Small packing plants and press shops need cartons and blanks moved all day from a line to a pallet. The work wears people out, yet a six-axis robot costs more than these buyers can justify. Our company sells to cell builders from a catalogue, and wants a floor-mounted, four-axis palletizing robot arm that arrives ready to bolt down and connect.

The load, gripper included, must stay level wherever it goes, without being programmed to. It must not drop when power fails. The shop is dry, with cardboard dust. The arm is placed by hoist and serviced by the buyer's own fitter. The cabinet with the servo drives exists already.

| Need | Target or limit |
|---|---|
| Load with gripper | 15 kg, carton 400 × 300 mm, centre of mass up to 150 mm below the tool face |
| Reach, turning axis to tool axis | 1.5 m |
| Tool height at 1.2 m radius | 100 to 1,000 mm above the mounting face |
| Turn of the arm / of the load | ±150° / ±180° |
| 90° swing, full load and reach | 1.3 s at most |
| Repeatability | ±0.2 mm |
| Swept radius behind the turning axis | 600 mm at most |
| Mass | 220 kg at most |
| Pedestal | top 400 mm square; four M16 on a 310 mm square; two 10 mm pins on the diagonal of a 250 mm square |
| Tool face | ISO 9409-1-80-6-M8 |
| Gripper supply | 8 mm air tube, eight-pole M12 socket |
| Power | 220 V, 4.5 kW |
| Volume | 300 a year |
| Cost to make, without cabinet | €7,000 at most |

The designer's answer:

**1. Keep the load level with rods, not a motor**

A driven wrist tilt would need a fifth motor, reducer and drive, and would level only as well as it is programmed. Two passive parallelograms do it by geometry. One runs from a turret bracket through a rear rod to a bell crank at the elbow. The other runs from the crank through a top rod to the wrist. Leaving out that fifth drive serves the cost aim.

The four driven axes are the turret (J1), shoulder (J2), elbow (J3) and tool (J4).

**2. Link lengths from reach and height**

The shoulder stands 146 mm ahead of J1 and 445 mm up. The upper arm is 650 mm, the forearm 670 mm, and the tool axis lies 120 mm ahead of the wrist pivot.

- With J3 at its upper limit, 55° from square, and J2 at 72.5°: 146 + 620 + 639 + 120 = 1,525 mm.
- At 1.2 m radius, the tool face works from the mounting face to about 1,115 mm.

J2 travels 34° back and 86° forward. The rear rod lies in the plane of the upper arm, and its eye would touch the arm at 38° back. A rod further outboard would clear it, but would load its pins on a longer lever.

**3. What the rods carry**

The load and wrist put about 30 N·m on the wrist pivot (15 kg at 120 mm, 11 kg at about 100 mm). One extra g downward doubles that. One g sideways on a load 281 mm below the pivot adds 41 N·m. The top rod's shortest lever is 116 mm, with the forearm 20° up: 101 / 0.116 = 870 N. The rear rod's is 124 mm. I design both for 1 kN.

A 20 × 2 mm steel tube buckles at about 21 kN over 670 mm, so welding and knocks set its size, not the load. Right-hand and left-hand threads trim the flange level.

**4. Four drives**

Link masses are estimates. Rated torque is motor torque × ratio × 0.8 (0.7 at J4), or the reducer's rating if lower.

| Axis | Motor, reducer | Need | Rated |
|---|---|---|---|
| J1 | 1.5 kW, cycloidal 129:1 | 370 N·m | 490 |
| J2 | 2 kW, cycloidal 171:1 | 600 N·m | 780 |
| J3 | 1 kW, cycloidal 126:1 | 200 N·m | 245 |
| J4 | 400 W, strain wave 50:1 | small | 44 |

- **J1:** inertia at full reach is about 100 kg·m² (load 35, wrist 25, forearm 15, the rest 25). At 148°/s, a 1.3 s swing needs 3.7 rad/s².
- **J2:** the load moves without tilting, so its lever ends at the wrist pivot, 1.26 m out. Load and wrist give 320 N·m, forearm 135, upper arm 100, crank and rods 45.
- **J3:** load and wrist at 0.67 m give 171 N·m, the forearm 32.
- **J4:** a full carton has 0.31 kg·m². Turning it 180° in 1.3 s takes about 10 N·m, the drive's own inertia included, so torque is ample. The unit is chosen for its crossed-roller bearing and a body that suits the tool face.

The cycloidal units carry the links on their own angular-contact bearings, which saves separate ones. J1's sees about 800 N·m of overturning at rest; the supplier must confirm its rating.

Moving the elbow motor and its reducer down to the turret would relieve J2 of about 8 kg at the elbow, some 50 N·m. It would need a third rod and crank. J2 has the margin, so the motor stays at the elbow.

**5. One-sided arm, cast links**

The upper arm lies beside the middle plane, leaving room for the forearm to fold past it. At its waist, two 10 mm side walls 43 mm deep stand 146 mm apart between centres. They give about 59 cm³ of section modulus, so J2's 1,950 N·m peak causes 33 MPa. Stiffness governs. The load hangs beside the arm and twists it, so diamond ribs brace its open side.

Six M14 join it to the J2 carrier at 47 mm radius. Holding the peak by friction takes 1,950 / 0.047 / 6 / 0.15 = 46 kN per screw, spread by two steel pads.

Milled plate wastes metal on these shapes, and weldments need jigs and stress relief each time. At 300 a year, sand castings repay their patterns:

- Base and J1 adapter: grey iron, stiff and cheap where mass helps.
- Turret, upper arm, rod bracket: ductile iron, for stop and rod shocks.
- Forearm, bell crank, wrist housing: A356 aluminium, as J2 lifts them.

They ask for draft and fairly even walls, with machining kept to seats, joint faces and holes.

**6. Getting cables past a motor on the axis**

A hollow reducer with an offset motor would let cables run up the middle, but needs another gear stage. I put the J1 motor on the axis. The trunk lies in a rolling loop of 126 mm radius around the drive, in a moulded polypropylene trough. It rises to a plug block in the turret's side box.

A 32 mm conduit follows the upper arm and passes through two bushed discs in the bell crank. Tool leads and air run inside the forearm's hollow top chord to the wrist. Two AA cells under a lid at the back keep the encoders' turn counts.

**7. Pivots and ends of travel**

The crank and wrist each swing on two 32006 tapered roller bearings, shimmed to remove play. The rods end in bought 20 mm ball joints.

J1 stops at about 167°, where an M16 screw head meets a buffered steel block sunk in the base. J2 and J3 meet polyurethane-capped M10 screws. All four motors have brakes.

**Making**

- Eight sand castings, milled or turned at their seats; drilling jigs for some of the screw patterns.
- Pins, stub shaft, spacers, caps, J4 adapter and tool flange: turned. Stop block: milled from bar.
- Flat covers, pads, discs and washers: laser cut, no bends.
- Rods: sawn tube with TIG-welded studs.
- Trough: injection moulded, the tool hardest to repay at this volume.
- Battery board: FR4 circuit board, etched and assembled.
- Bought: motors, reducers, bearings, rod ends, seals, sockets, cables.

**Assembly and service**

1. Fit trough, stop block and battery lid to the base.
2. Screw the J1 reducer to its adapter and both into the turret from below. Lower the motor through the deck hatch and fit its cover.
3. Set the turret on the base; screw the carrier up from underneath.
4. Fit the J2 drive, bumpers and rod bracket, then the upper arm.
5. Add the forearm with its drive, then the wrist with its drive and flange.
6. Fit stub shaft, rods and bell crank; trim the flange level.
7. Pull in the harness, grease, close covers, anchor, and set each zero with 6 mm pins.

Every motor comes out with the robot on its pedestal, J4's once the tool flange is off. The arm must be propped first at J2 and J3, as the brake leaves with the motor. The J1 reducer can't be changed on the pedestal: its carrier screws are under the base. Three plugged M12 threads take eye bolts. To DIN 580 each bears 240 kg at up to 45°, but the pose and slings that hang the arm upright must still be worked out.

**Check against the brief**

| Target | Verdict |
|---|---|
| 15 kg load | To be tested. Rated torque holds it at rest in the worst pose, J3 being tightest with 200 of 245 N·m, but the reducers' bearing ratings are not yet confirmed, nor their life in all-day work calculated |
| Reach | Met, 1,525 mm for 1,500 |
| Height at 1.2 m | Met, 0 to 1,115 mm for 100 to 1,000 |
| Turns | Met, ±165° and ±360° for ±150° and ±180° |
| 90° swing | Met by calculation, 370 of 490 N·m for 1.3 s |
| Level load | Not met yet: the rods level it by geometry between the forearm's limits, but only the controller holds the forearm there until fixed stops do |
| Holds without power | Met: brakes give 1,710 N·m at J2 and 403 at J3, before gear losses, against 600 and 200 needed |
| Repeatability | To be tested |
| Swept radius behind | Met, about 520 of 600 mm, at the crank |
| Mass | Met on estimates: 180 kg design figure, 194 kg summed by link, 220 allowed; to be weighed |
| Pedestal, tool face, gripper supply | Met: M16 on 310 mm, pins on 250 mm, six M8 on 80 mm, 8 mm tube, eight-pole M12; feet span 360 mm, though the rear box overhangs the pedestal by 108 mm |
| Power | To be tested: motor ratings add up to 4.9 kW, so the cycle must not load all at once |
| Cost | Not costed; quotes must show whether it stays under €7,000. Passive levelling, castings, flat covers and reducers used as main bearings serve it |
| Volume | To be tested: the processes suit 300 a year, with the trough's mould the doubtful one |
| Cardboard dust | Not shown: seals and caps close the pivots, but the 2 mm gap between turret and base still needs a dust seal; suppliers must confirm the motors' and sockets' protection class |

**Weak spots**

- The J1 stop isn't shown to hold the drive's peak torque, 8.5 kN on the M16, and doesn't hold a full-speed crash. That carries about 330 J; over 10 mm of buffer it averages 33 kN, too much for the pin. Before release, the stop must be redesigned to hold that crash, and tested in it. J2's peak puts 16 kN on an M10, so the J2 and J3 stops must be sized for a crash too.
- Only the controller keeps the forearm between 20° above and 75° below level. Past that, a parallelogram can flatten and let the load tip. Before release, fixed stops must limit that angle, and the rods, pins, crank and turret bracket with its two screws must bear the blow. None of these changes is in the model yet: it still has the J1, J2 and J3 stops described above, and has no fixed stops for the forearm's angle from level, nor parts strengthened to bear their blow.
- The 4 mm end washer on the crank bearing limits its screw to about 6 kN, so it relies on thread lock. It must be thickened, and the crank's hub lengthened to house it.
- The turret needs six cores and is the hardest casting.

design.py (build123d, millimetres) builds the pieces and their assembly, and ends with product, the parts list, where each made piece names the folder of its shop programs. Its other words: bodies: what moves as one, the first standing still; joins: how the copies of a body hold; joints: a tree, each at 0 in the pose drawn; loops: pins that close a linkage; couples: gears, screws, belts and cables; cables: drawn only; order: each copy with the way it comes from, and how far; show: about six seconds of the product at work; stands: false if it is held, hung or bolted down; mounted: what a wall, door or bench holds; part_of: the larger machine; yearly: how many are made in a year; spec: the ratings, loads, sizes and flows of such a product; drives: what moves each axis; tools: tool points with their payload; unit: two parts of one bought reducer or screw; tolerances: datums, sizes and fits that matter, by piece. Part 1 of 4:

FILE: design.py
"""Four-axis palletizing robot arm: 15 kg payload, 1.5 m reach.

Base and turret are drawn with z up from the floor. The links are drawn lying flat about their own joint,
with z as the depth out from the arm's middle plane toward the conduit side.
"""
import functools
import math
from typing import NamedTuple

from build123d import *


# ---------------------------------------------------------------- skeleton
SHOULDER_X, SHOULDER_Z = 146, 445
UPPER_ARM, FOREARM = 650, 670
REAR_PIN = (-237, 129)  # from J2 on the bracket, and from J3 on the bell crank
FRONT_PIN = (118, 166)  # from J3 on the bell crank, and from the wrist pivot
J4_X, TOOL_DROP = 120, 131  # tool face from the wrist pivot
ROD_DEPTH = 113
ELBOW_Z = SHOULDER_Z + UPPER_ARM
WRIST_X = SHOULDER_X + FOREARM

# ---------------------------------------------------------------- shop practice
DRAFT, POCKET_DRAFT = 1.5, 2.5
FIT = 0.04  # play of a pilot or pin in its H7 seat, taken off the shaft
REGISTER_FIT = 0.12  # the same for a large, short spigot in a milled recess
LEAD_IN = 0.5
EDGE_BREAK = 0.3  # cut edges that a hand or a cable meets are broken by this much, or tumbled; they are drawn sharp
RUBBER_GRIP = 0.4  # squeeze of a plug or grommet, on each side
SEAL_GRIP = 0.12  # the same for a DIN 3760 lip seal in its H8 seat
SHEET = 3
ZERO_PIN = 6  # each axis is set to zero with pins of this size in a pair of holes
EYE_BOLT, EYE_BOLT_L, EYE_SEAT_D, EYE_SEAT_H, SCREW_PLUG_L = 12, 22, 32, 2, 12  # threads for DIN 580 eye bolts, plugged after the lift
PITCH = {3: 0.5, 4: 0.7, 5: 0.8, 6: 1, 8: 1.25, 10: 1.5, 12: 1.75, 14: 2, 16: 2}
TAP_DRILL = {3: 2.5, 4: 3.3, 5: 4.2, 6: 5, 8: 6.8, 10: 8.5, 12: 10.2, 14: 12, 16: 14}
CLEAR = {3: 3.4, 4: 4.5, 5: 5.5, 6: 6.6, 8: 9, 10: 11, 14: 15.5, 16: 18}
HEAD = {3: 5.5, 4: 7, 5: 8.5, 6: 10, 8: 13, 10: 16, 14: 21, 16: 24}  # ISO 4762
KEY = {3: 2, 4: 2.5, 5: 4, 6: 5, 8: 6, 10: 8, 14: 12, 16: 14}
UP, DOWN = (Align.CENTER, Align.CENTER, Align.MIN), (Align.CENTER, Align.CENTER, Align.MAX)


class Holes(NamedTuple):
    """Like holes that go into a face, against its normal. kind: drill, tap, ream or counterbore."""
    face: Plane
    at: list
    d: float
    depth: float
    kind: str = "drill"
    through: bool = False

    def places(self, lift=0):
        return [self.face.location * Pos(x, y, lift) for x, y in self.at]


def top(z):
    return Plane.XY.offset(z)


def bottom(z):
    """A face that looks down; its y runs against the piece's."""
    return Plane((0, 0, z), (1, 0, 0), (0, 0, -1))


def polar(r, angle, centre=(0, 0)):
    return (centre[0] + r * math.cos(math.radians(angle)), centre[1] + r * math.sin(math.radians(angle)))


def circle_of(pcd, count, start=0, centre=(0, 0)):
    return [polar(pcd / 2, start + 360 * k / count, centre) for k in range(count)]


def turned_over(points):
    return [(x, -y) for x, y in points]


# ---------------------------------------------------------------- bought drives
class Motor(NamedTuple):
    """AC servo with an IEC flange. It stands on its flange face, and its shaft points down."""
    flange: float
    plate: float
    pilot: float
    pilot_h: float
    pcd: float
    screw: int
    shaft: float
    shaft_l: float
    key: float
    end_screw: int
    stator: float
    brake: float
    encoder: float
    socket: float

    @property
    def holes(self):
        return circle_of(self.pcd, 4, 45)


class Cycloidal(NamedTuple):
    """Two-stage cycloidal reducer. It stands on its output face, and its input side looks up."""
    flange: float
    pilot: float
    output: float
    case: tuple
    rim: tuple
    pcd: float
    screw: int
    out_screw: int
    out_r: float
    out_spread: float
    cheek: float
    disc: float
    length: float
    pinion: float
    hub: float
    seal: tuple

    @property
    def case_holes(self):
        return circle_of(self.pcd, 16, 11.25)

    @property
    def output_holes(self):
        return [polar(self.out_r, side + k * self.out_spread) for side in (0, 180) for k in (-1, 0, 1)]


POWER_SOCKET, SIGNAL_SOCKET, SOCKET_L = 20, 14, 10
J1_MOTOR = Motor(100, 12, 95, 5, 115, 8, 22, 45, 6, 6, 100, 32, 30, POWER_SOCKET)
J2_MOTOR = Motor(130, 12, 110, 5, 145, 8, 22, 55, 6, 6, 120, 35, 24, POWER_SOCKET)
J3_MOTOR = Motor(80, 10, 70, 3, 90, 6, 19, 35, 6, 6, 115, 40, 30, SIGNAL_SOCKET)
J4_MOTOR = Motor(60, 8, 50, 3, 70, 5, 14, 30, 5, 5, 95, 35, 28, SIGNAL_SOCKET)
# Sizes, ratios and ratings are those of the compact RV frames 80N and 25N. Their carriers are ordered tapped for two groups of three screws
LARGE = Cycloidal(190, 160, 124, (8, 72), (24, 48), 175, 8, 14, 47, 38, 26, 8, 66, 24, 35, (55, 8))
SMALL = Cycloidal(133, 113, 94, (6, 56), (16, 36), 123, 5, 10, 31, 36, 20, 7, 52, 18, 30, (47, 7))
J1_REACH, J2_REACH, J3_REACH, J4_REACH = 100, 114, 89, 127  # output face to motor flange
RATIO = {"J1": 129, "J2": 171, "J3": 126, "J4": 50}
MOTOR_WALL, O_RING, GEAR_WEB = 24, 3, 12

WAVE_FLANGE, WAVE_BODY, WAVE_PILOT, WAVE_OUTPUT = 148, 133, 112, 120
WAVE_CASE, WAVE_RIM, WAVE_HUB, WAVE_SEAL = 5, (30, 55), 25, (40, 7)
WAVE_CASE_HOLES, WAVE_OUTPUT_HOLES = circle_of(135, 16, 11.25), circle_of(104, 8, 22.5)

BEARING_BORE, BEARING_D, BEARING_W, CUP_W = 30, 55, 17, 13  # 32006, ISO 355
CONE_SHOULDER, CUP_SHOULDER, PIVOT_SEAL = 38, 48, (BEARING_D, 7)
SMALL_END_SHOULDER = 35  # what bears on the small end of a 32006 cone stays inside its cage
SHIM_D, SHIM_T = 42, 0.5  # DIN 988, picked in steps of 0.05 to set the preload
EYE_D, EYE_W, EYE_BORE, BALL_D, BALL_W, EYE_REACH, EYE_THREAD = 50, 18, 20, 35, 25, 77, 33  # ISO 12240-4, series K
ROD_THREAD, ROD_PITCH, NUT_AF, NUT_H = 20, 1.5, 30, 10

# ---------------------------------------------------------------- base
DRUM_R, DRUM_H = 154, 136
DRUM_WALL, DRUM_FLOOR, BOX_FLOOR, PAD_BLEND = 8, 22, 12, 8
FOOT_REACH, FOOT_W, FOOT_H, GUSSET_H, GUSSET_T = 180, 58, 28, 64, 10
ANCHOR_SQUARE, ANCHOR_SEAT, ANCHOR_WASHER = 310, 26, (30, 17, 3)
ANCHOR_GRIP = ANCHOR_SEAT + ANCHOR_WASHER[2]  # the anchor screws are ISO 4762 M16x50; their 21 mm in the pedestal are not drawn
RELIEF_W, RELIEF = 208, 1  # a cross in the sole, so that only the feet bear
BOX_BACK, BOX_W, BOX_H, BOX_WALL = -308, 190, 125, 9
HUTCH_X, HUTCH_L, HUTCH_W, HUTCH_TOP, HUTCH_WALL = -252, 92, 160, 153, 13
J1_FACE, J1_PAD_R, J1_PILOT_H = 28, 76, 6
SOCKET_WINDOW, SOCKET_PLATE, SOCKET_PLATE_T, SOCKET_Z = (140, 94), (170, 112), 5, 62
STOP_R, STOP_W, STOP_L, STOP_FOOT, STOP_H = 172, 24, 90, 15, 36  # a post on a round-ended foot
STOP_SEAT, STOP_BOSS, STOP_PLAY = 111, 97, 0.1  # the foot is sunk in the rear box, which takes the blow in shear
BUFFER_D, BUFFER_L, BUFFER_Z, BUFFER_STUD = 20, 15, 138, (6, 10)
J1_ZERO, WEEP_AT = (-190, 62), (-200, 0)
DRAIN_Y, DRAIN_Z = 46, 11.5  # from under the spur gears of J1 out through the far side of the floor
DRAIN_FACE = Plane((0, DRUM_R, DRAIN_Z), (-1, 0, 0), (0, 1, 0))
BASE_DOWELS = [(125, 125), (-125, -125)]  # for two pins in the pedestal
ANCHORS = [(a * ANCHOR_SQUARE / 2, b * ANCHOR_SQUARE / 2) for a in (1, -1) for b in (1, -1)]
SOCKET_FACE = Plane((BOX_BACK, 0, SOCKET_Z), (0, -1, 0), (-1, 0, 0))
SOCKET_SCREWS = [(a * 78, b * 49) for a in (1, -1) for b in (1, -1)]
SOCKETS, SOCKET_CUT, SOCKET_PITCH = [(-12, 29), (-12, -29)], (66, 35), (83, 32)  # size 10B bulkhead housings
SOCKET_HOLES = [(x + a * SOCKET_PITCH[0] / 2, y + b * SOCKET_PITCH[1] / 2) for x, y in SOCKETS for a in (1, -1) for b in (1, -1)]
AIR_INLET, AIR_THREAD, AIR_HOLE = (54, 18), 14, 14.4
EARTH_AT, EARTH_WASHER = (-245, -58), (11, 6.4, 0.7)  # on the floor, under the battery lid
TIE_FOOT, TIE_STAND = 16, 5  # from the band of a cable tie to its screw, and from the face to its bore
LOOP_R, LOOP_BUNDLE, LOOP_START, LOOP_BEND, LOOP_END = 126, (25, 23), 225, 410, 315  # the bundle that rolls round J1, and its angles
TROUGH_W, TROUGH_T, TROUGH_INNER, TROUGH_OUTER, TROUGH_BORE, TROUGH_CHAMFER, TROUGH_DRAFT = 30, 2, 80, 112, 188, 5, 0.6
TROUGH_DOOR, TROUGH_DOOR_H, TROUGH_DOOR_LEAN, TROUGH_SCREWS = (169, 223), 48, 4, circle_of(202, 3, 30)
LOOP_SCREW = polar(TIE_FOOT, LOOP_START - 90, polar(LOOP_R, LOOP_START))
LID_SCREWS = [(a * (HUTCH_L / 2 - 7), b * (HUTCH_W / 2 - 7)) for a in (1, -1) for b in (1, -1)]
STOP_SCREWS = [(0, way * (STOP_L - STOP_W) / 2) for way in (1, -1)]
BOARD, BOARD_T, STANDOFF_L, STANDOFF_D = (56, 100), 1.6, 10, 4.2  # encoder battery board
CELLS, CELL_PEGS, CELL_PEG_D = [(-11, -18), (11, -18)], [(-6, 2.75), (6, 49.23)], 2.64  # Keystone 2460 AA holders, from their plus pin
BOARD_HOLES, BOARD_HOLE_D, BOARD_PLUG = [(a * 23, b * 45) for a in (1, -1) for b in (1, -1)], 3.2, (0, -43)
BASE_HOLES = {
    "anchors": Holes(bottom(0), ANCHORS, CLEAR[16], ANCHOR_SEAT, through=True),
    "carrier": Holes(bottom(0), LARGE.output_holes, CLEAR[14], J1_FACE, through=True),
    "carrier heads": Holes(bottom(0), LARGE.output_holes, 24, 14.5, "counterbore"),
    "centre": Holes(bottom(0), [(0, 0)], 16, J1_FACE, "tap", True),
    "dowels": Holes(bottom(0), BASE_DOWELS, 10, 14, "ream"),
    "earth": Holes(bottom(RELIEF), turned_over([EARTH_AT]), 6, BOX_FLOOR - RELIEF, "tap", True),
    "weep": Holes(bottom(RELIEF), turned_over([WEEP_AT]), 6, BOX_FLOOR - RELIEF, through=True),
    "trough": Holes(top(DRUM_FLOOR), [*TROUGH_SCREWS, LOOP_SCREW], 4, 8, "tap"),
    "drain way": Holes(DRAIN_FACE, [(0, 0)], TAP_DRILL[12], DRUM_R - DRAIN_Y + 5),
    "drain plug": Holes(DRAIN_FACE, [(0, 0)], 12, SCREW_PLUG_L + 4, "tap"),
    "drain well": Holes(top(J1_FACE), [(0, DRAIN_Y)], 8, J1_FACE - DRAIN_Z),
    "stop": Holes(top(STOP_SEAT), [(x - STOP_R, y) for x, y in STOP_SCREWS], 8, STOP_SEAT - STOP_BOSS, "tap", True),
    "zero": Holes(top(BOX_H), [J1_ZERO], ZERO_PIN, 10, "ream"),
    "lid": Holes(top(HUTCH_TOP), [(HUTCH_X + x, y) for x, y in LID_SCREWS], 4, 8, "tap"),
    "socket plate": Holes(SOCKET_FACE, SOCKET_SCREWS, 5, 10, "tap"),
}

# ---------------------------------------------------------------- turret
DISC_R, DISC_Z, DISC_TOP = 155, 138, 152
DECK_R, DECK_TOP, DECK_BLEND = 140, 243, 8
TURRET_WALL, WELL_R, WELL_TOP, SHELF_UNDER = 8, 88, 170, 296
TURRET_DRAFT = 1  # the turret parts on the arm's middle plane
HATCH_X, HATCH_Y = (-66, 56), (-53, 72)  # the J1 motor goes in and out through the deck
HATCH_TOP, MOTOR_WAY_W, MOTOR_WAY_TOP = 340, 74, 362  # room above it for the key and for the lifted motor
WELL_COVER_X, WELL_COVER_Y, WELL_GAP, WELL_SCREWS = (-80, 64), (-55, 86), 1, [(-73, -40), (-73, 62), (16, 79)]
DECK_GROMMET, DECK_EYE, BOX_EYE = (45, 102), (-35, 108), (39, -135)  # the ring of the eye bolt on the box turns clear of the rod bracket
EYE_PAD, EYE_PAD_Z = (40, 48), 559  # on top of the cheek
ADAPTER_D, ADAPTER_T, ADAPTER_HOLES = 222, 18, circle_of(206, 12, 15)
ADAPTER_TOP, ADAPTER_WELL = 142, 144  # the motor stands in a well of the adapter
ADAPTER_H, ADAPTER_SEAT = ADAPTER_TOP - J1_FACE - LARGE.rim[1], J1_REACH - LARGE.rim[1]
SIDE_BOX = [(-130, 170), (115, 170), (115, 265), (54, 303), (-58, 303), (-130, 262)]
SIDE_DEPTH, SIDE_INNER, SIDE_TOP, SIDE_LIP = 186, 92, 303, 14
SIDE_LIP_T = 10  # little thicker than the wall that feeds it
REAR_BOX_X, REAR_BOX_W, REAR_BOX_Z, REAR_TOP = -254, 186, 164, 244
LID_X, LID_L, LID_W = -177, 146, 180
COLUMN_W, COLUMN_BACK, RIB_T, NICHE_X, LEDGE_X, LEDGE_Z, LEDGE_T = 132, 66, 20, 106, 206, 335, 18
COLUMN_FRONT = [(135, DISC_Z + 2), (154, 250), (LEDGE_X, LEDGE_Z - LEDGE_T)]
LUG_WAY = 172  # the ledge is cut back to here, for the lug of the upper arm
CHEEK_R, CHEEK_FACE, CHEEK_BACK = 105, 48, -45
CHEEK_SEAT, CHEEK_MOUTH_R, CHEEK_PAD_R = 26, 90, 85
J2_FACE = CHEEK_FACE + LARGE.rim[1]
J2_SEAT = J2_FACE - J2_REACH
WEB_DEPTH, WEB_EDGE, LUG_SWEEP = (35, 62), [(-52, SIDE_TOP), (8, 350), (46, 420)], 132
BOX_GUSSET_X, BOX_GUSSET_H = (44, 52), 28
LUG_R, LUG_Z, LUG_BLEND = 17, (149, 182), 22
CABLE_SLOT, CABLE_SLOT_Y = (104, 30), -123  # its outer corners follow the deck, so that the rim of the disc keeps its section
BUMPER_D, BUMPER_L, BUMPER_BOSS_R = 26, 12, 15
J2_RANGE, ARM_LUG_ANGLE, ARM_LUG_AT = (-34, 86), 223, 118  # the steel of the back stop holds at 37 degrees; the rear rod's eye would meet the arm at 38
J2_BUMPER_R, J2_BUMPER_LEAD = 120, 12  # each bumper is touched half a degree past its end of the range
J2_BUMPER_ANGLES = [ARM_LUG_ANGLE - end + way * J2_BUMPER_LEAD for end, way in zip(J2_RANGE, (1, -1))]
J2_BUMPERS = [polar(J2_BUMPER_R, angle) for angle in J2_BUMPER_ANGLES]
LEAD_TIE_AT, LEAD_TIE_D = (76, 322), 17  # for the J2 motor's leads, on the far side of the column
CONDUIT_D, CONDUIT_DEPTH = 32, 151
SLOPE_ANGLE = math.degrees(math.atan2(SIDE_BOX[3][1] - SIDE_BOX[2][1], SIDE_BOX[2][0] - SIDE_BOX[3][0]))
SLOPE = Plane(Pos((SIDE_BOX[2][0] + SIDE_BOX[3][0]) / 2, -SIDE_INNER, (SIDE_BOX[2][1] + SIDE_BOX[3][1]) / 2) * Rot(0, SLOPE_ANGLE, 0) * Rot(TURRET_DRAFT, 0, 0)
              * Pos(0, SIDE_INNER - CONDUIT_DEPTH))
FITTING_D, FITTING_T, FITTING_HOLE, FITTING_SCREWS = 68, 4, 26, circle_of(52, 4, 45)
COVER_SCREWS = [(-123, 177), (-8, 177), (108, 177), (108, 261), (52, 296), (-56, 296), (-123, 258)]
AIR_OUTLET = (-93, 208)
TURRET_LID_SCREWS = [(a * (LID_L / 2 - 6), b * (LID_W / 2 - 6)) for a in (1, -1) for b in (1, -1)]
BRACKET_SCREWS, BRACKET_DOWELS = [(-42, -116), (-8, -116)], [(-44, -150), (-6, -150)]
JUNCTION_AT, JUNCTION, JUNCTION_SCREWS = (-14, 260), (76, 30, 38), [(-45, 0), (45, 0)]
BOX_PAD_X, BOX_PAD_DEPTH, BOX_PAD_T = (-58, 54), (96, 176), 24  # for the bracket and an eye bolt


def side(depth, x=0, z=0):
    """An upright face at that depth that looks toward the conduit side."""
    return Plane((x, -depth, z), (1, 0, 0), (0, -1, 0))


CHEEK = side(CHEEK_FACE, SHOULDER_X, SHOULDER_Z)
CHEEK_FAR = Plane((SHOULDER_X, -J2_SEAT, SHOULDER_Z), (1, 0, 0), (0, 1, 0))
TURRET_HOLES = {
    "adapter": Holes(bottom(ADAPTER_TOP), ADAPTER_HOLES, 8, 14, "tap"),
    "stop pin": Holes(bottom(LUG_Z[0]), [(STOP_R, 0)], 16, 23, "tap"),
    "J1 zero": Holes(bottom(REAR_BOX_Z), turned_over([J1_ZERO]), ZERO_PIN, TURRET_WALL + 1, "ream", True),
    "case": Holes(CHEEK, LARGE.case_holes, 8, 18, "tap"),
    "bumpers": Holes(CHEEK, J2_BUMPERS, 10, 18, "tap"),
    "J2 zero": Holes(CHEEK.offset(-2), [polar(ARM_LUG_AT, ARM_LUG_ANGLE)], ZERO_PIN, 7),
    "well cover": Holes(top(DECK_TOP), WELL_SCREWS, 4, TURRET_WALL, "tap", True),
    "grommet": Holes(top(DECK_TOP), [DECK_GROMMET], 20, TURRET_WALL, through=True),
    "cheek eye": Holes(top(EYE_PAD_Z), [(SHOULDER_X, 0)], EYE_BOLT, EYE_BOLT_L, "tap"),
    "deck eye": Holes(top(DECK_TOP - EYE_SEAT_H), [DECK_EYE], EYE_BOLT, EYE_BOLT_L, "tap", True),
    "box eye": Holes(top(SIDE_TOP), [BOX_EYE], EYE_BOLT, BOX_PAD_T, "tap", True),
    "loop tie": Holes(bottom(DISC_Z), turned_over([polar(TIE_FOOT, LOOP_END + 90, polar(LOOP_R, LOOP_END))]), 4, 8, "tap"),
    "lead tie": Holes(Plane((LEAD_TIE_AT[0], COLUMN_W / 2, LEAD_TIE_AT[1]), (-1, 0, 0), (0, 1, 0)), [(0, -TIE_FOOT)], 4, 8, "tap"),
    "cover": Holes(side(SIDE_DEPTH), COVER_SCREWS, 4, 7, "tap"),
    "junction": Holes(side(SIDE_INNER + TURRET_WALL, *JUNCTION_AT), JUNCTION_SCREWS, 4, TURRET_WALL, "tap", True),
    "motor": Holes(CHEEK_FAR, J2_MOTOR.holes, 8, 15, "tap"),
    "grease": Holes(CHEEK_FAR, [(0, -72), (0, 72)], 8, MOTOR_WALL, "tap", True),
    "lid": Holes(top(REAR_TOP), [(LID_X + x, y) for x, y in TURRET_LID_SCREWS], 4, 7, "tap"),
    "bracket": Holes(top(SIDE_TOP), BRACKET_SCREWS, 10, 15, "tap"),
    "dowels": Holes(top(SIDE_TOP), BRACKET_DOWELS, 8, 11, "ream"),
    "fitting": Holes(SLOPE, FITTING_SCREWS, 4, TURRET_WALL, "tap", True),
}

# ---------------------------------------------------------------- rod pins and bracket
BOSS_R, BOSS = 33, (128, 169)
PIN_FLANGE, PIN_FLANGE_T, PIN_SEAT, PIN_SHANK = 52, 10, 153, 25
PIN_SCREWS = circle_of(38, 3, 90)
WASHER_D, WASHER_T = 36, 4
BALL_FACES = (ROD_DEPTH - BALL_W / 2, ROD_DEPTH + BALL_W / 2)
BRACKET_PIN = (SHOULDER_X + REAR_PIN[0], SHOULDER_Z + REAR_PIN[1])
BRACKET_MID, BRACKET_T, BRACKET_SEAT = 152, 28, SIDE_TOP - BRACKET_PIN[1]
BRACKET_BACK, BRACKET_FRONT = [(-28, 2), (-58, -150), (-51, -280)], [(31, 2), (47, -121), (99, -220)]
BRACKET_HEEL, BRACKET_FOOT, BRACKET_FOOT_H, BRACKET_FOOT_DEPTH = (-36, -307), (33, 100), 24, 100
BRACKET_WINDOWS = [[(-18, -42), (6, -42), (10, -111), (-33, -119)], [(-36, -151), (15, -139), (43, -204), (-34, -242)]]
BRACKET_UNDER = Plane((0, BRACKET_SEAT, 0), (1, 0, 0), (0, -1, 0))
BRACKET_STEP = 132  # the foot is milled flat for its screws up to this depth
BRACKET_HOLES = {
    "pin screws": Holes(top(PIN_SEAT), PIN_SCREWS, 6, 12, "tap"),
    "foot": Holes(BRACKET_UNDER, [(x - BRACKET_PIN[0], -y) for x, y in BRACKET_SCREWS], CLEAR[10], BRACKET_FOOT_H, through=True),
    "dowels": Holes(BRACKET_UNDER, [(x - BRACKET_PIN[0], -y) for x, y in BRACKET_DOWELS], 8, 11, "ream"),
}

# ---------------------------------------------------------------- upper arm
HUB_R, ELBOW_R, WAIST_ARC = 104, 82, 4100
ARM_FACE, ARM_EDGE, ARM_WALL = 124, 6, 9
HUB_RIM, HUB_DISH_R, HUB_FLOOR = 50, 90, 111
ELBOW_RIM, ELBOW_DISH_R, ELBOW_FLOOR, J3_FACE = 52, 73, 108, 86
GROOVE_ENDS, GROOVE_IN, GROOVE_RIM, GROOVE_DEPTH = (98, 570), 37, 8.5, 9
RIB_FLOOR, ARM_RIB, DIAMOND, DIAMOND_START = 107, 8, (144, 150), 112  # ribs of the far side
ARM_LUG_R, ARM_LUG_T, ELBOW_LUG_ANGLE, ELBOW_LUG_R = 11, 14, 112, 92
HUB_LUG_END = J2_FACE  # the shoulder's stop lug runs along the thin rim into the floor of the hub
HUB_WELL, ELBOW_WELL = 194, 148
J3_RANGE, J3_BUMPER_R, J3_BUMPER_LEAD = (-55, 75), 98, 15  # each bumper is touched a degree past its end of the range
J3_BUMPER_ANGLE = ELBOW_LUG_ANGLE + J3_RANGE[0] - J3_BUMPER_LEAD  # above and below the forearm's axis
ELBOW_LUG_ANGLES = (ELBOW_LUG_ANGLE, 360 - J3_BUMPER_ANGLE - J3_RANGE[1] - J3_BUMPER_LEAD)  # the second lies under the arm
PAD_T, PAD_R, PAD_IN, PAD_CORNER = 4, 65, 24, 13
TIES = [(-56, 200), (-56, 400)]
STUB_D, STUB_T, STUB_PILOT, STUB_PILOT_H, STUB_SCREWS = 104, 6, 24, 6, circle_of(90, 6, 30)
UPPER_ARM_HOLES = {
    "shoulder": Holes(top(HUB_FLOOR), LARGE.output_holes, CLEAR[14], HUB_FLOOR - J2_FACE, through=True),
    "plug": Holes(top(HUB_FLOOR), [(0, 0)], 16, HUB_FLOOR - J2_FACE, "tap", True),
    "elbow": Holes(top(ELBOW_FLOOR), [(x, y + UPPER_ARM) for x, y in SMALL.output_holes], CLEAR[10], ELBOW_FLOOR - J3_FACE, through=True),
    "elbow heads": Holes(top(ELBOW_FLOOR), [(x, y + UPPER_ARM) for x, y in SMALL.output_holes], 17, 11, "counterbore"),
    "stub": Holes(top(ELBOW_FLOOR), [(x, y + UPPER_ARM) for x, y in STUB_SCREWS], 6, 12, "tap"),
    "ties": Holes(top(ARM_FACE - GROOVE_DEPTH), [(x, y - TIE_FOOT) for x, y in TIES], 4, ARM_FACE - GROOVE_DEPTH - RIB_FLOOR, "tap", True),
    "shoulder zero": Holes(bottom(HUB_RIM), turned_over([polar(ARM_LUG_AT, ARM_LUG_ANGLE)]), ZERO_PIN, HUB_LUG_END - HUB_RIM, through=True),
    "elbow zero": Holes(bottom(ELBOW_RIM), turned_over([polar(ELBOW_LUG_R, ELBOW_LUG_ANGLE, (0, UPPER_ARM))]), ZERO_PIN, ARM_LUG_T - 2, through=True),
}

# ---------------------------------------------------------------- bell crank
CRANK_HUB_R, CRANK_HUB, CRANK_MID, CRANK_T, CRANK_WEB, CRANK_RIM = 39, (117, 200), 150, 24, 12, 8
CRANK_TOP = [(-237, 163), (-90, 160), (112, 197)]
CRANK_REAR = [(-237, 98), (-128, 65), (-30, -18)]
CRANK_FRONT = [(140, 146), (76, 76), (35, -6)]
CRANK_WINDOWS = [[(-198, 142), (-82, 142), (-88, 105), (-88, 62), (-145, 95), (-198, 114)], [(26, 155), (59, 166), (85, 122), (58, 90), (42, 124)]]
DISC_AT, DISC_D, DISC_SEAT, DISC_HOLE, DISC_T = (-19, 96), 110, 8.5, 45, 4
DISC_SCREWS, DISC_SLIT_ANGLE = circle_of(84, 3, 90), 242  # the slit lies behind the conduit
FAR_HOLE_RISE = 7  # the far disc's hole lies higher, and leads the conduit up over the elbow's lug
CRANK_STUDS = [(73, 162), (86, 139)]
CAP_D, CAP_SPIGOT, CAP_SCREWS = 72, 8, circle_of(64, 4, 45)
CRANK_CONES, CRANK_GAP = (126, 168), 25
CRANK_GREASE_FACE = Plane((CRANK_HUB_R, 0, 0), (0, 0, 1), (1, 0, 0))
CRANK_HOLES = {
    "pin screws": Holes(top(PIN_SEAT), [(px + x, py + y) for px, py in (REAR_PIN, FRONT_PIN) for x, y in PIN_SCREWS], 6, 12, "tap"),
    "cap": Holes(top(CRANK_HUB[1]), CAP_SCREWS, 4, 9, "tap"),
    "disc": Holes(top(CRANK_MID + DISC_SEAT), [(DISC_AT[0] + x, DISC_AT[1] + y) for x, y in DISC_SCREWS], CLEAR[4], 2 * DISC_SEAT, through=True),
    "studs": Holes(top(CRANK_MID + DISC_SEAT), CRANK_STUDS, 5, 2 * DISC_SEAT, "tap", True),
    "grease": Holes(Plane(Rot(0, 0, -25) * CRANK_GREASE_FACE.location), [(149, 0), (162, 0)], 8, CRANK_HUB_R - CUP_SHOULDER / 2, "tap", True),
}

# ---------------------------------------------------------------- forearm
BARREL_R, BARREL_BACK, BARREL_MOUTH_R, MOTOR_PAD_R = 82, -54, 68, 60
BARREL_FACE, J3_SEAT = J3_FACE - SMALL.rim[1], J3_FACE - J3_REACH
BEAM_W, TIP_R, TIP_W = 64, 37, 70
BEAM_TOP = [(45, 87), (350, 71), (FOREARM, 36)]
BEAM_UNDER = ([(FOREARM, -36), (500, -28), (320, -33)], [(320, -33), (170, -53), (50, -84)])
BEAM_WINDOW = [(93, 28), (240, 24), (380, 12), (380, -3), (240, -15), (165, -26), (93, -40)]
BEAM_SCOOP, BEAM_WEB = [(366, 14), (618, -3), (618, -19), (470, -10), (366, -5)], 24
BEAM_PANEL = [(84, 78), (350, 64), (622, 35), (622, 7), (350, 30), (84, 45)]
BEAM_CORE, BEAM_CORE_W = [(92, 77), (350, 63), (618, 35), (618, 8), (350, 24), (92, 38)], 42
CORE_HOLES, CORE_HOLE_D, PANEL_DEPTH = [(106, 61), (600, 23)], 20, 3
LEAD_HOLE = (246, 53)  # in the far wall only
MANIFOLD_AT, MANIFOLD, MANIFOLD_SCREWS = (180, 56), (44, 40, 42), [(-29, 0), (29, 0)]
J3_BUMPER_ANGLES = (J3_BUMPER_ANGLE, -J3_BUMPER_ANGLE)
FOREARM_HOLES = {
    "case": Holes(top(BARREL_FACE), SMALL.case_holes, SMALL.screw, 17, "tap"),
    "bumpers": Holes(top(BARREL_FACE), [polar(J3_BUMPER_R, angle) for angle in J3_BUMPER_ANGLES], 10, 18, "tap"),
    "zero": Holes(top(BARREL_FACE), [polar(ELBOW_LUG_R, ELBOW_LUG_ANGLE)], ZERO_PIN, 12),
    "motor": Holes(bottom(J3_SEAT), J3_MOTOR.holes, 6, 13, "tap"),
    "grease": Holes(bottom(J3_SEAT), [(50, 0), (-50, 0)], 8, 20, "tap", True),
    "manifold": Holes(bottom(PANEL_DEPTH - BEAM_W / 2), turned_over([(MANIFOLD_AT[0] + x, MANIFOLD_AT[1] + y) for x, y in MANIFOLD_SCREWS]), 4, 8, "tap", True),
    "pin screw": Holes(Plane((FOREARM, TIP_R, 0), (1, 0, 0), (0, 1, 0)), [(0, 0)], 10, TIP_R - BEARING_BORE / 2, "tap", True),
}

# ---------------------------------------------------------------- wrist
WRIST_W, WRIST_WALL, WRIST_NOSE, WRIST_UNDER, WRIST_TOP, WRIST_FLOOR = 150, 10, 133, -42, 158, -16
WRIST_BACK, WRIST_FLOOR_X = [(4, 37), (62, 94), (86, WRIST_TOP)], 44
WRIST_BACK_ROUND, WINDOW_DRAFT = 4, 2
WRIST_AIR, TOOL_SOCKET_AT, TOOL_SOCKET_THREAD = (62, 4), (66, 34), 12  # in the far wall
FORK_R, FORK = 39, (38, 78)
WRIST_LUG, WRIST_LUG_R = (62, 82), 29
SIDE_WINDOW = [(109, 120), (126, 120), (130, 65), (143, 9), (82, 9), (102, 66)]
QUARTER_WINDOW = [(-24, 142), (24, 142), (21, 70), (8, 12), (-8, 12), (-21, 70)]
FRONT_WINDOW = [(-7, 136), (7, 136), (11, 70), (21, 14), (-21, 14), (-11, 70)]
J4_FACE = WRIST_UNDER - WAVE_RIM[1]
J4_RECESS, J4_BORE, J4_ADAPTER_T, J4_ADAPTER_D = 14, 88, 9.5, 84
J4_SKIRT_D, J4_SKIRT_H = 120, 4.3  # the skirt takes the reducer's spigot, so that motor and reducer centre on one turned piece
J4_ADAPTER_H = J4_FACE + J4_REACH - WRIST_UNDER - J4_RECESS + J4_ADAPTER_T
J4_ADAPTER_HOLES = circle_of(98, 4, 45)
WRIST_PIN_L, WRIST_CONE = 138, FORK[1] - CAP_SPIGOT - BEARING_W
FLANGE_D, FLANGE_H = 133, 38
FLANGE_RECESS = FLANGE_H - TOOL_DROP - J4_FACE
TOOL_PCD, TOOL_PILOT, TOOL_PILOT_H, TOOL_PIN = 80, 50, 8, 8  # ISO 9409-1-80-6-M8


def wrist_under(z):
    return Plane((J4_X, z, 0), (1, 0, 0), (0, -1, 0))


WRIST_HOLES = {
    "case": Holes(wrist_under(WRIST_UNDER), WAVE_CASE_HOLES, 6, 17, "tap"),
    "adapter": Holes(wrist_under(WRIST_UNDER + J4_RECESS), J4_ADAPTER_HOLES, 5, WRIST_FLOOR - WRIST_UNDER - J4_RECESS, "tap", True),
    "near cap": Holes(top(FORK[1]), CAP_SCREWS, 4, 9, "tap"),
    "far cap": Holes(bottom(-FORK[1]), CAP_SCREWS, 4, 9, "tap"),
    "valve": Holes(top(WRIST_W / 2), [(66, -3), (66, 22), (117, 128)], 4, WRIST_WALL, "tap", True),
    "air": Holes(bottom(-WRIST_W / 2), turned_over([WRIST_AIR]), AIR_THREAD + 0.5, WRIST_WALL, through=True),
    "tool socket": Holes(bottom(-WRIST_W / 2), turned_over([TOOL_SOCKET_AT]), TOOL_SOCKET_THREAD + 0.5, WRIST_WALL, through=True),
    "zero": Holes(bottom(-WRIST_W / 2), turned_over([(J4_X, WRIST_UNDER + 13)]), ZERO_PIN, 6),
}

# ---------------------------------------------------------------- tie rods
TUBE_D, TUBE_WALL, STUD_HEX, STUD_SPIGOT, STUD_THREAD, STUD_RELIEF = 20, 2, 14, 15, 34, 3
STUD_FACE = EYE_REACH + NUT_H + STUD_RELIEF  # from the eye to the hexagon
TUBE_END = STUD_FACE + STUD_HEX

# ---------------------------------------------------------------- holes of the turned pieces, most of them
J1_ADAPTER_HOLES = {
    "case": Holes(bottom(0), LARGE.case_holes, 8, 18, "tap"),
    "flange": Holes(top(ADAPTER_H), ADAPTER_HOLES, CLEAR[8], ADAPTER_T, through=True),
    "motor": Holes(top(ADAPTER_SEAT), J1_MOTOR.holes, 8, 15, "tap"),
    "grease": Holes(top(ADAPTER_SEAT), [(20, 61), (-20, 61)], 8, MOTOR_WALL, "tap", True),
}
J4_ADAPTER_DRILLING = {
    "flange": Holes(bottom(0), J4_ADAPTER_HOLES, CLEAR[5], J4_ADAPTER_T, through=True),
    "heads": Holes(bottom(0), J4_ADAPTER_HOLES, 9.5, 5.5, "counterbore"),
    "motor": Holes(top(J4_ADAPTER_H), J4_MOTOR.holes, 5, 12, "tap"),
}
FLANGE_SIDE = Plane((FLANGE_D / 2, 0, 28), (0, 1, 0), (1, 0, 0))
FLANGE_HOLES = {
    "tool": Holes(bottom(0), circle_of(TOOL_PCD, 6, 30), 8, 16, "tap"),
    "pin": Holes(bottom(0), [(TOOL_PCD / 2, 0)], TOOL_PIN, 10, "ream"),
    "output": Holes(bottom(0), WAVE_OUTPUT_HOLES, CLEAR[6], FLANGE_H - FLANGE_RECESS, through=True),
    "heads": Holes(bottom(0), WAVE_OUTPUT_HOLES, 11, 16, "counterbore"),
    "tommy": Holes(Plane(Rot(0, 0, 225) * FLANGE_SIDE.location), [(0, 0)], 8, 6),
    "zero": Holes(Plane(Rot(0, 0, 90) * FLANGE_SIDE.location), [(0, 0)], ZERO_PIN, 6),
}
STUB_HOLES = {"flange": Holes(top(STUB_T), STUB_SCREWS, CLEAR[6], STUB_T, through=True)}
ROD_PIN_HOLES = {
    "flange": Holes(top(PIN_FLANGE_T), PIN_SCREWS, CLEAR[6], PIN_FLANGE_T, through=True),
    "heads": Holes(top(PIN_FLANGE_T), PIN_SCREWS, 11, 6, "counterbore"),
    "puller": Holes(top(PIN_FLANGE_T), [(0, 0)], 5, 8, "tap"),
}
CAP_HOLES = {"rim": Holes(top(SHEET), CAP_SCREWS, CLEAR[4], SHEET, through=True)}
STOP_HOLES = {
    "screws": Holes(top(STOP_FOOT), STOP_SCREWS, CLEAR[8], STOP_FOOT, through=True),
    "heads": Holes(top(STOP_FOOT), STOP_SCREWS, 15, 8.5, "counterbore"),
    "buffers": Holes(side(STOP_W / 2, 0, BUFFER_Z - STOP_SEAT), [(0, 0)], BUFFER_STUD[0], STOP_W, "tap", True),
}
END_THREAD = 18  # depth of the M10 in the end of each pin


# ================================================================ features
def drill(*sets):
    """Cuts the holes into the part that is being built. Blind threads and reamed holes have their pilot below them."""
    for holes in sets:
        with Locations(*holes.places(lift=2)):
            Cylinder(holes.d / 2, holes.depth + (4 if holes.through else 2), align=DOWN, mode=Mode.SUBTRACT)
            if holes.kind == "tap" and not holes.through:
                Cylinder(TAP_DRILL[holes.d] / 2, holes.depth + 2 + 2 * PITCH[holes.d], align=DOWN, mode=Mode.SUBTRACT)
            if holes.kind == "ream" and not holes.through:
                Cylinder(holes.d / 2 - 0.1, holes.depth + 3, align=DOWN, mode=Mode.SUBTRACT)


def seat(face, d, depth, at=(0, 0), lead_in=LEAD_IN, above=8):
    """Bores a round seat into a face of the part that is being built, with a lead-in at its mouth."""
    with Locations(face.location * Pos(*at)):
        Cylinder(d / 2, depth, align=DOWN, mode=Mode.SUBTRACT)
        if above:
            Cylinder(d / 2 + lead_in, above, align=UP, mode=Mode.SUBTRACT)
        if lead_in:
            Cone(d / 2, d / 2 + lead_in, lead_in, align=DOWN, mode=Mode.SUBTRACT)


def barrel(d, z0, z1, at=(0, 0), mode=Mode.ADD):
    with Locations((*at, min(z0, z1))):
        Cylinder(d / 2, abs(z1 - z0), align=UP, mode=mode)


def block(x0, x1, y0, y1, z0, z1, radius=0):
    with BuildPart() as part:
        with Locations(((x0 + x1) / 2, (y0 + y1) / 2, (z0 + z1) / 2)):
            Box(x1 - x0, y1 - y0, z1 - z0)
        if radius:
            fillet(part.edges(), radius)
    return part.part


def outline(*runs, corner=0, inset=0):
    """A face through runs of points: a list of three is an arc, a lone point a corner. Gaps are closed by straight lines."""
    edges, ends = [], [(run[0], run[-1]) if isinstance(run, list) else (run, run) for run in runs]
    for run, (_, end), (start, _) in zip(runs, ends, ends[1:] + ends[:1]):
        if isinstance(run, list):
            edges.append(Edge.make_three_point_arc(*run))
        if end != start:
            edges.append(Edge.make_line(end, start))
    face = Face(Wire(edges))
    face = face if face.normal_at().Z > 0 else -face
    return softened(Face(face.outer_wire().offset_2d(-inset, Kind.INTERSECTION)) if inset else face, corner)


def softened(face, radius):
    """The face with its sharp corners rounded."""
    def sharp(vertex):
        a, b = [e.tangent_at(Vector(vertex)) for e in face.edges() if e.distance_to(vertex) < 1e-5][:2]
        return abs(a.dot(b)) < 0.999999

    face = face.fillet_2d(radius, [v for v in face.vertices() if sharp(v)]) if radius else face
    return face if face.normal_at().Z > 0 else -face


def disc(r, at=(0, 0)):
    return Face(Wire.make_circle(r)).moved(Pos(*at))


def rectangle(length, width, corner, at=(0, 0)):
    return outline(*[(at[0] + a * length / 2, at[1] + b * width / 2) for a, b in ((1, 1), (-1, 1), (-1, -1), (1, -1))], corner=corner)


def between(xs, ys, corner=0):
    return rectangle(xs[1] - xs[0], ys[1] - ys[0], corner, (sum(xs) / 2, sum(ys) / 2))


def stadium(length, width):
    """Round-ended, along y."""
    r, y = width / 2, (length - width) / 2
    return outline([(r, y), (0, y + r), (-r, y)], [(-r, -y), (0, -y - r), (r, -y)])


def drafted(face, z0, z1, edge=0, angle=DRAFT):
    """The face at z0, drawn to z1 with draft, its far edge rounded."""
    with BuildPart() as part:
        extrude(face, abs(z1 - z0), dir=(0, 0, 1))
        if angle:
            draft([f for f in part.faces() if abs(f.normal_at().Z) < 0.5], Plane.XY, angle)
        if edge:
            fillet(part.faces().sort_by(Axis.Z)[-1].edges(), edge)
    solid = part.part.solid()
    return (solid if z1 > z0 else solid.mirror(Plane.XY)).moved(Pos(0, 0, z0))


def both_ways(face, parting, z0, z1, edge=0, angle=DRAFT):
    """The face on the parting, drawn down to z0 and up to z1."""
    return [drafted(face, parting, z, edge, angle) for z in (z0, z1)]


def window(face, parting, half):
    """What opens a window through a plate: narrowest on the parting."""
    return both_ways(face, parting, parting - half, parting + half, angle=-POCKET_DRAFT)


def upright(solid):
    """From a flat drawing to standing, with its z toward the conduit side."""
    return solid.moved(Plane.XZ.location)


def standing(face, near, far, edge=0):
    """An upright face on the middle plane, drawn with draft to a depth on each side."""
    return [upright(half) for half in both_ways(face, 0, -far, near, edge, TURRET_DRAFT)]


def turned(profile, sets=()):
    """A turned piece from its half section of (radius, z)."""
    with BuildPart() as part:
        with BuildSketch(Plane.XZ):
            Polygon(*profile, align=None)
        revolve(axis=Axis.Z)
        drill(*sets)
    return part.part


# ================================================================ castings
# Each casting can also be drawn as poured, with stock on the faces that are machined; its make_ function cuts seats and holes.
@functools.cache
def base_skin(stock=0):
    corner, half = FOOT_REACH - FOOT_W, FOOT_W / math.sqrt(2)
    with BuildPart() as base:
        add(drafted(disc(DRUM_R), 0, DRUM_H + stock, angle=1))
        add(drafted(rectangle(200, BOX_W + 4, 9, (BOX_BACK + 100, 0)), 0, BOX_H, 6, 1))
        add(drafted(rectangle(HUTCH_L + 2, HUTCH_W + 2, 7, (HUTCH_X, 0)), BOX_H - 2, HUTCH_TOP + stock))
        add(block(BOX_BACK, BOX_BACK + 6, -SOCKET_PLATE[0] / 2, SOCKET_PLATE[0] / 2, 0, SOCKET_Z + SOCKET_PLATE[1] / 2))
        foot = drafted(outline((FOOT_REACH, FOOT_REACH), (corner, FOOT_REACH), (corner - 62, FOOT_REACH - 62), (FOOT_REACH - 62, corner - 62), (FOOT_REACH, corner), corner=5), 0, FOOT_H, 3)
        slope = outline((120, 0), (212, 0), (212, FOOT_H - 2), (150, GUSSET_H), (120, GUSSET_H))
        gusset = drafted(rectangle(90, GUSSET_T + 1, 0, (175, 0)), FOOT_H - 4, GUSSET_H + 1) & upright(drafted(slope, -GUSSET_T, GUSSET_T, angle=0))
        with PolarLocations(0, 4):
            add(foot)
        for way in (1, -1):
            with PolarLocations(0, 4, 45):
                add(gusset.moved(Pos(0, way * (half - GUSSET_T / 2 - 4))))
        if stock:
            extrude(base.faces().sort_by(Axis.Z)[0], stock)
    return base.part


@functools.cache
def base_room(stock=0):
    inner = BOX_W / 2 - BOX_WALL
    with BuildPart() as room:
        add(drafted(disc(DRUM_R - DRUM_WALL - 1), DRUM_H + 10, DRUM_FLOOR, 5, 0.5))
        add(block(BOX_BACK + 16, -100, -inner, inner, BOX_FLOOR, BOX_H - BOX_WALL - 8, 5))
        add(drafted(rectangle(HUTCH_L - 2 * HUTCH_WALL, HUTCH_W - 2 * HUTCH_WALL, 8, (HUTCH_X, 0)), HUTCH_TOP + 10, BOX_H - 30, angle=0))
        add(drafted(rectangle(*SOCKET_WINDOW, 10), 10, -24, angle=0).moved(SOCKET_FACE.location))
        add(drafted(disc(DRUM_R - DRUM_WALL), BOX_FLOOR - 1, DRUM_FLOOR, 3, POCKET_DRAFT), mode=Mode.SUBTRACT)
        add(block(-STOP_R - STOP_W, DRUM_WALL - DRUM_R - 1, -STOP_L / 2 - 9, STOP_L / 2 + 9, STOP_BOSS, BOX_H, 5), mode=Mode.SUBTRACT)
        add(drafted(disc(J1_PAD_R + 1), DRUM_FLOOR, J1_FACE + J1_PILOT_H + stock, angle=POCKET_DRAFT), mode=Mode.SUBTRACT)
        fillet([e for e in room.edges().filter_by(GeomType.CIRCLE) if abs(e.radius - J1_PAD_R - 1) < 0.01], PAD_BLEND)
    return room.part


def make_base():
    with BuildPart() as base:
        add(base_skin())
        add(base_room(), mode=Mode.SUBTRACT)
        with PolarLocations(0, 2, 0, 180):
            Box(-3 * BOX_BACK, RELIEF_W, 2 * RELIEF, mode=Mode.SUBTRACT)
        seat(top(J1_FACE + J1_PILOT_H), LARGE.output, J1_PILOT_H)
        for at in ANCHORS:
            seat(top(FOOT_H), 34, FOOT_H - ANCHOR_SEAT, at, 0)
        extrude(stadium(STOP_L + STOP_PLAY, STOP_W + STOP_PLAY).moved(Pos(-STOP_R, 0, STOP_SEAT)), BOX_H - STOP_SEAT + 1, mode=Mode.SUBTRACT)
        drill(*BASE_HOLES.values())
    return base.part


def turret_deck(stock):
    with BuildPart() as deck:
        add(drafted(disc(DISC_R), DISC_Z - stock, DISC_TOP, 3, 0))
        add(drafted(disc(DECK_R), DISC_TOP, DECK_TOP, 10, 1))
        fillet([e for e in deck.edges().filter_by(GeomType.CIRCLE) if abs(e.radius - DECK_R) < 0.01], DECK_BLEND)
    return deck.part


def turret_column():
    """Two curved ribs and the ledge over them, which carry the shoulder."""
    profile = outline((COLUMN_BACK, DISC_Z + 2), COLUMN_FRONT, (LEDGE_X, LEDGE_Z), (COLUMN_BACK, LEDGE_Z), corner=7)
    with BuildPart() as column:
        add(standing(profile, COLUMN_W / 2, COLUMN_W / 2, 3))
        add(block(NICHE_X, 260, RIB_T - COLUMN_W / 2, COLUMN_W / 2 - RIB_T, 0, LEDGE_Z - LEDGE_T, 12), mode=Mode.SUBTRACT)
        add(block(NICHE_X - 10, LUG_WAY + TURRET_WALL, -CHEEK_FACE - 6, 2 + TURRET_WALL - CHEEK_FACE, SIDE_TOP - TURRET_WALL, LEDGE_Z - 4, 3))
        add(upright(drafted(between((20, LUG_WAY), (SIDE_TOP, SHOULDER_Z)), CHEEK_FACE - 2, COLUMN_W, angle=-TURRET_DRAFT)), mode=Mode.SUBTRACT)
    return column.part


def turret_web():
    """The shelf behind the side box, and the web and gusset that rise from it. The web is thin where the arm's lug passes."""
    web = outline((COLUMN_BACK + 4, SIDE_TOP), (COLUMN_BACK + 4, 380), WEB_EDGE[::-1])
    gusset = outline((-SIDE_INNER, SIDE_TOP), (-WEB_DEPTH[1], SIDE_TOP), (-WEB_DEPTH[1], SIDE_TOP + BOX_GUSSET_H))
    with BuildPart() as part:
        add(block(WEB_EDGE[0][0], COLUMN_BACK + 4, -SIDE_INNER - 4, -WEB_DEPTH[0], SHELF_UNDER, SIDE_TOP))
        add(upright(drafted(web, WEB_DEPTH[0], CHEEK_FACE - 2, angle=0)))
        add(upright(drafted(web.cut(disc(LUG_SWEEP, (SHOULDER_X, SHOULDER_Z))).face(), CHEEK_FACE - 2, WEB_DEPTH[1], angle=0)))
        add(drafted(gusset, *BOX_GUSSET_X, angle=0).moved(Plane.YZ.location))
    return part.part

@functools.cache
def turret_skin(stock=0):
    shoulder, (back_stop, front_stop) = (SHOULDER_X, SHOULDER_Z), J2_BUMPER_ANGLES
    neck = outline((COLUMN_BACK + 4, LEDGE_Z - 14), (LEDGE_X - 10, LEDGE_Z - 14), polar(CHEEK_R - 1, -25, shoulder), polar(CHEEK_R - 1, 200, shoulder), corner=7)
    root = [polar(LUG_BLEND, angle, (DISC_R - 4, -LUG_R - LUG_BLEND)) for angle in (180, 135, 90)]
    stop_lug = outline(root, [(STOP_R, -LUG_R), (STOP_R + LUG_R, 0), (STOP_R, LUG_R)], turned_over(root)[::-1])
    eye_pad = between((SHOULDER_X - EYE_PAD[0] / 2, SHOULDER_X + EYE_PAD[0] / 2), (SHOULDER_Z + CHEEK_R - 8, EYE_PAD_Z + max(stock, 1)))
    with BuildPart() as turret:
        add([turret_deck(stock), turret_column(), turret_web()])
        add(upright(drafted(outline(*SIDE_BOX, corner=4), SIDE_INNER, SIDE_DEPTH + stock, angle=TURRET_DRAFT)))
        add(upright(drafted(between(BOX_PAD_X, (SIDE_TOP - 6, SIDE_TOP + 2 + stock)), *BOX_PAD_DEPTH, angle=TURRET_DRAFT)))
        add(upright(drafted(between((-64, 64), (DISC_TOP - 4, 174)), 100, 142, angle=TURRET_DRAFT)))  # throat of the cable slot
        add(standing(between((REAR_BOX_X, -82), (REAR_BOX_Z, REAR_TOP - 1), 5), REAR_BOX_W / 2, REAR_BOX_W / 2, 3))
        add(drafted(rectangle(LID_L, LID_W, 4, (LID_X, 0)), REAR_TOP - 8, REAR_TOP + stock, angle=0))
        add(block(40, 108, -104, -56, DISC_TOP - 10, SIDE_TOP, 5))
        add(standing(neck, CHEEK_FACE - 2, -CHEEK_BACK - 3, 3))
        add([upright(drafted(disc(CHEEK_R, shoulder), 0, depth, edge, TURRET_DRAFT)) for depth, edge in ((CHEEK_FACE + stock, 0), (CHEEK_BACK, 4))])
        add(upright(drafted(lug(J2_BUMPER_R, back_stop, shoulder, BUMPER_BOSS_R), CHEEK_FACE - 8, CHEEK_FACE + stock, angle=TURRET_DRAFT)))
        add(standing(lug(J2_BUMPER_R, front_stop, shoulder, BUMPER_BOSS_R), CHEEK_FACE + stock, TURRET_WALL))
        add(standing(eye_pad, EYE_PAD[1] / 2, EYE_PAD[1] / 2))
        add(drafted(stop_lug, LUG_Z[0] - stock, LUG_Z[1], 3, 0))
    return turret.part


@functools.cache
def turret_room(stock=0):
    wall, inner = TURRET_WALL, SIDE_INNER + TURRET_WALL
    with BuildPart() as room:
        add(drafted(disc(DECK_R - wall - 1), DISC_TOP, DECK_TOP - wall, 5, TURRET_DRAFT))
        barrel(ADAPTER_D + 4, DISC_TOP - 1, ADAPTER_TOP + 22, mode=Mode.SUBTRACT)  # ring for the adapter's screws
        add(drafted(rectangle(30, 50, 14, (DECK_EYE[0], DECK_EYE[1] + 10)), DECK_TOP, DECK_TOP - EYE_SEAT_H - EYE_BOLT_L, 3), mode=Mode.SUBTRACT)  # boss for an eye bolt
        add(upright(drafted(outline(*SIDE_BOX, inset=wall, corner=4), inner, SIDE_DEPTH - SIDE_LIP_T, angle=TURRET_DRAFT)))
        add(upright(drafted(outline(*SIDE_BOX, inset=SIDE_LIP, corner=6), inner + 10, SIDE_DEPTH + 10, angle=0)))
        add(block(BOX_PAD_X[0] + 2, BOX_PAD_X[1] - 2, -164, -SIDE_INNER, SIDE_TOP - BOX_PAD_T, SIDE_TOP), mode=Mode.SUBTRACT)
        add(block(64, 98, -106, -76, DISC_TOP + 30, 262, 5))
        add(block(REAR_BOX_X + wall + 1, -90, wall - REAR_BOX_W / 2, REAR_BOX_W / 2 - wall, REAR_BOX_Z + wall + 1, REAR_TOP - 13, 4))
        add(drafted(rectangle(LID_L - 24, LID_W - 24, 8, (LID_X, 0)), REAR_TOP - 20, REAR_TOP + 10, angle=0))
        barrel(2 * WELL_R, DISC_Z - 10, WELL_TOP)
        add(drafted(between(HATCH_X, HATCH_Y, 6), DECK_TOP - 2 * wall, HATCH_TOP, angle=0))
        add(drafted(between((-MOTOR_WAY_W / 2, MOTOR_WAY_W / 2), HATCH_Y, 6), HATCH_TOP, MOTOR_WAY_TOP, 3, 0))
        add(drafted(softened((rectangle(*CABLE_SLOT, 0, (0, CABLE_SLOT_Y)) & disc(DECK_R + 1)).face(), 11), DISC_Z - 10, 190, angle=0))
        add(drafted(disc(FITTING_HOLE / 2), 10, -TURRET_WALL - 4, angle=0).moved(SLOPE.location))
    return room.part


@functools.cache
def cheek_pockets(stock=0):
    """What the two halves of the mould leave open in the cheek, for the reducer and the motor."""
    with BuildPart() as pockets:
        add(drafted(disc(LARGE.pilot / 2 - 2), 4, J2_SEAT + MOTOR_WALL - CHEEK_FACE, angle=TURRET_DRAFT).moved(CHEEK.location))
        add(drafted(disc(CHEEK_MOUTH_R + 1), J2_SEAT - CHEEK_BACK + 1, 0, 3, POCKET_DRAFT).moved(CHEEK_FAR.location))
        if stock:
            add(drafted(disc(CHEEK_PAD_R), -1, stock, angle=20).moved(CHEEK_FAR.location), mode=Mode.SUBTRACT)
        add([upright(half) for half in window(disc(LARGE.hub / 2 + 4 - 2.5, (SHOULDER_X, SHOULDER_Z)), 0, MOTOR_WALL)])
    return pockets.part


def make_turret():
    with BuildPart() as turret:
        add(turret_skin())
        add([turret_room(), cheek_pockets()], mode=Mode.SUBTRACT)
        add(block(BOX_PAD_X[0] - 1, BOX_PAD_X[1] + 1, -SIDE_DEPTH, 1 - BOX_PAD_DEPTH[0], SIDE_TOP, SIDE_TOP + 5), mode=Mode.SUBTRACT)
        barrel(2 * EYE_PAD[1], EYE_PAD_Z, EYE_PAD_Z + 5, (SHOULDER_X, 0), Mode.SUBTRACT)
        seat(top(DECK_TOP), EYE_SEAT_D, EYE_SEAT_H, DECK_EYE, 0)
        seat(bottom(DISC_Z), ADAPTER_D, ADAPTER_TOP - DISC_Z)
        seat(CHEEK, LARGE.pilot, CHEEK_SEAT, lead_in=1, above=0)
        seat(side(J2_SEAT + MOTOR_WALL, SHOULDER_X, SHOULDER_Z), *LARGE.seal)
        seat(CHEEK_FAR, J2_MOTOR.pilot, J2_MOTOR.pilot_h + 1)
        seat(CHEEK_FAR, LARGE.hub + 10, MOTOR_WALL, lead_in=0)
        drill(*TURRET_HOLES.values())
    return turret.part


@functools.cache
def bracket_casting(stock=0):
    under, half = BRACKET_SEAT - max(stock, 1.5), BRACKET_T / 2
    edge = [BRACKET_BACK, BRACKET_HEEL, (BRACKET_FOOT[0] + 3, BRACKET_SEAT + 5), (BRACKET_FOOT[1] - 1, BRACKET_SEAT + 5), BRACKET_FRONT[::-1]]
    panel = outline(BRACKET_BACK, (-30, -296), (32, -256), (100, -250), BRACKET_FRONT[::-1], inset=10, corner=5)
    with BuildPart() as bracket:
        add(both_ways(outline(*edge, corner=5), BRACKET_MID, BRACKET_MID - half, BRACKET_MID + half, 3))
        for way in (1, -1):
            add(drafted(panel, BRACKET_MID + way * (half + 3), BRACKET_MID + way * (half - 4), 3, 10), mode=Mode.SUBTRACT)
        for corners in BRACKET_WINDOWS:
            add(window(outline(*corners, corner=5), BRACKET_MID, half), mode=Mode.SUBTRACT)
        add(both_ways(disc(BOSS_R + 0.5), BRACKET_MID, BOSS[0], BOSS[1], 2))
        foot = outline((BRACKET_FOOT[0], under), (BRACKET_FOOT[1] + 1, under), (BRACKET_FOOT[1] + 1, BRACKET_SEAT + BRACKET_FOOT_H + 3), (BRACKET_FOOT[0], BRACKET_SEAT + BRACKET_FOOT_H + 3))
        add(both_ways(foot, BRACKET_MID, BRACKET_FOOT_DEPTH, BRACKET_MID + half + 3, angle=1))
    return bracket.part


def pin_seat(at):
    seat(top(BOSS[1]), PIN_FLANGE + 1, BOSS[1] - PIN_SEAT, at, 0)
    seat(top(PIN_SEAT), PIN_SHANK, PIN_SEAT - BOSS[0] + 1, at, above=0)


def make_rod_bracket():
    with BuildPart() as bracket:
        add(bracket_casting())
        add(block(BRACKET_FOOT[0] - 1, 120, BRACKET_SEAT - 5, BRACKET_SEAT, 90, 180), mode=Mode.SUBTRACT)
        pin_seat((0, 0))
        add(block(BRACKET_FOOT[0] - 1, 120, BRACKET_SEAT + BRACKET_FOOT_H, BRACKET_SEAT + 40, 90, BRACKET_STEP), mode=Mode.SUBTRACT)
        drill(*BRACKET_HOLES.values())
    return bracket.part


def arm_outline(inset=0):
    """Both hubs, joined by a hollow arc on each side."""
    low, high = WAIST_ARC + HUB_R, WAIST_ARC + ELBOW_R
    y = (low ** 2 - high ** 2 + UPPER_ARM ** 2) / (2 * UPPER_ARM)
    x = math.sqrt(low ** 2 - y ** 2)
    hub, elbow = (HUB_R - inset) / low, (ELBOW_R - inset) / high
    right = [(x * hub, y * hub), (x - WAIST_ARC - inset, y), (x * elbow, UPPER_ARM + (y - UPPER_ARM) * elbow)]
    left = [(-a, b) for a, b in right[::-1]]
    return outline(right, [right[2], (0, UPPER_ARM + ELBOW_R - inset), left[0]], left, [left[2], (0, inset - HUB_R), right[0]])
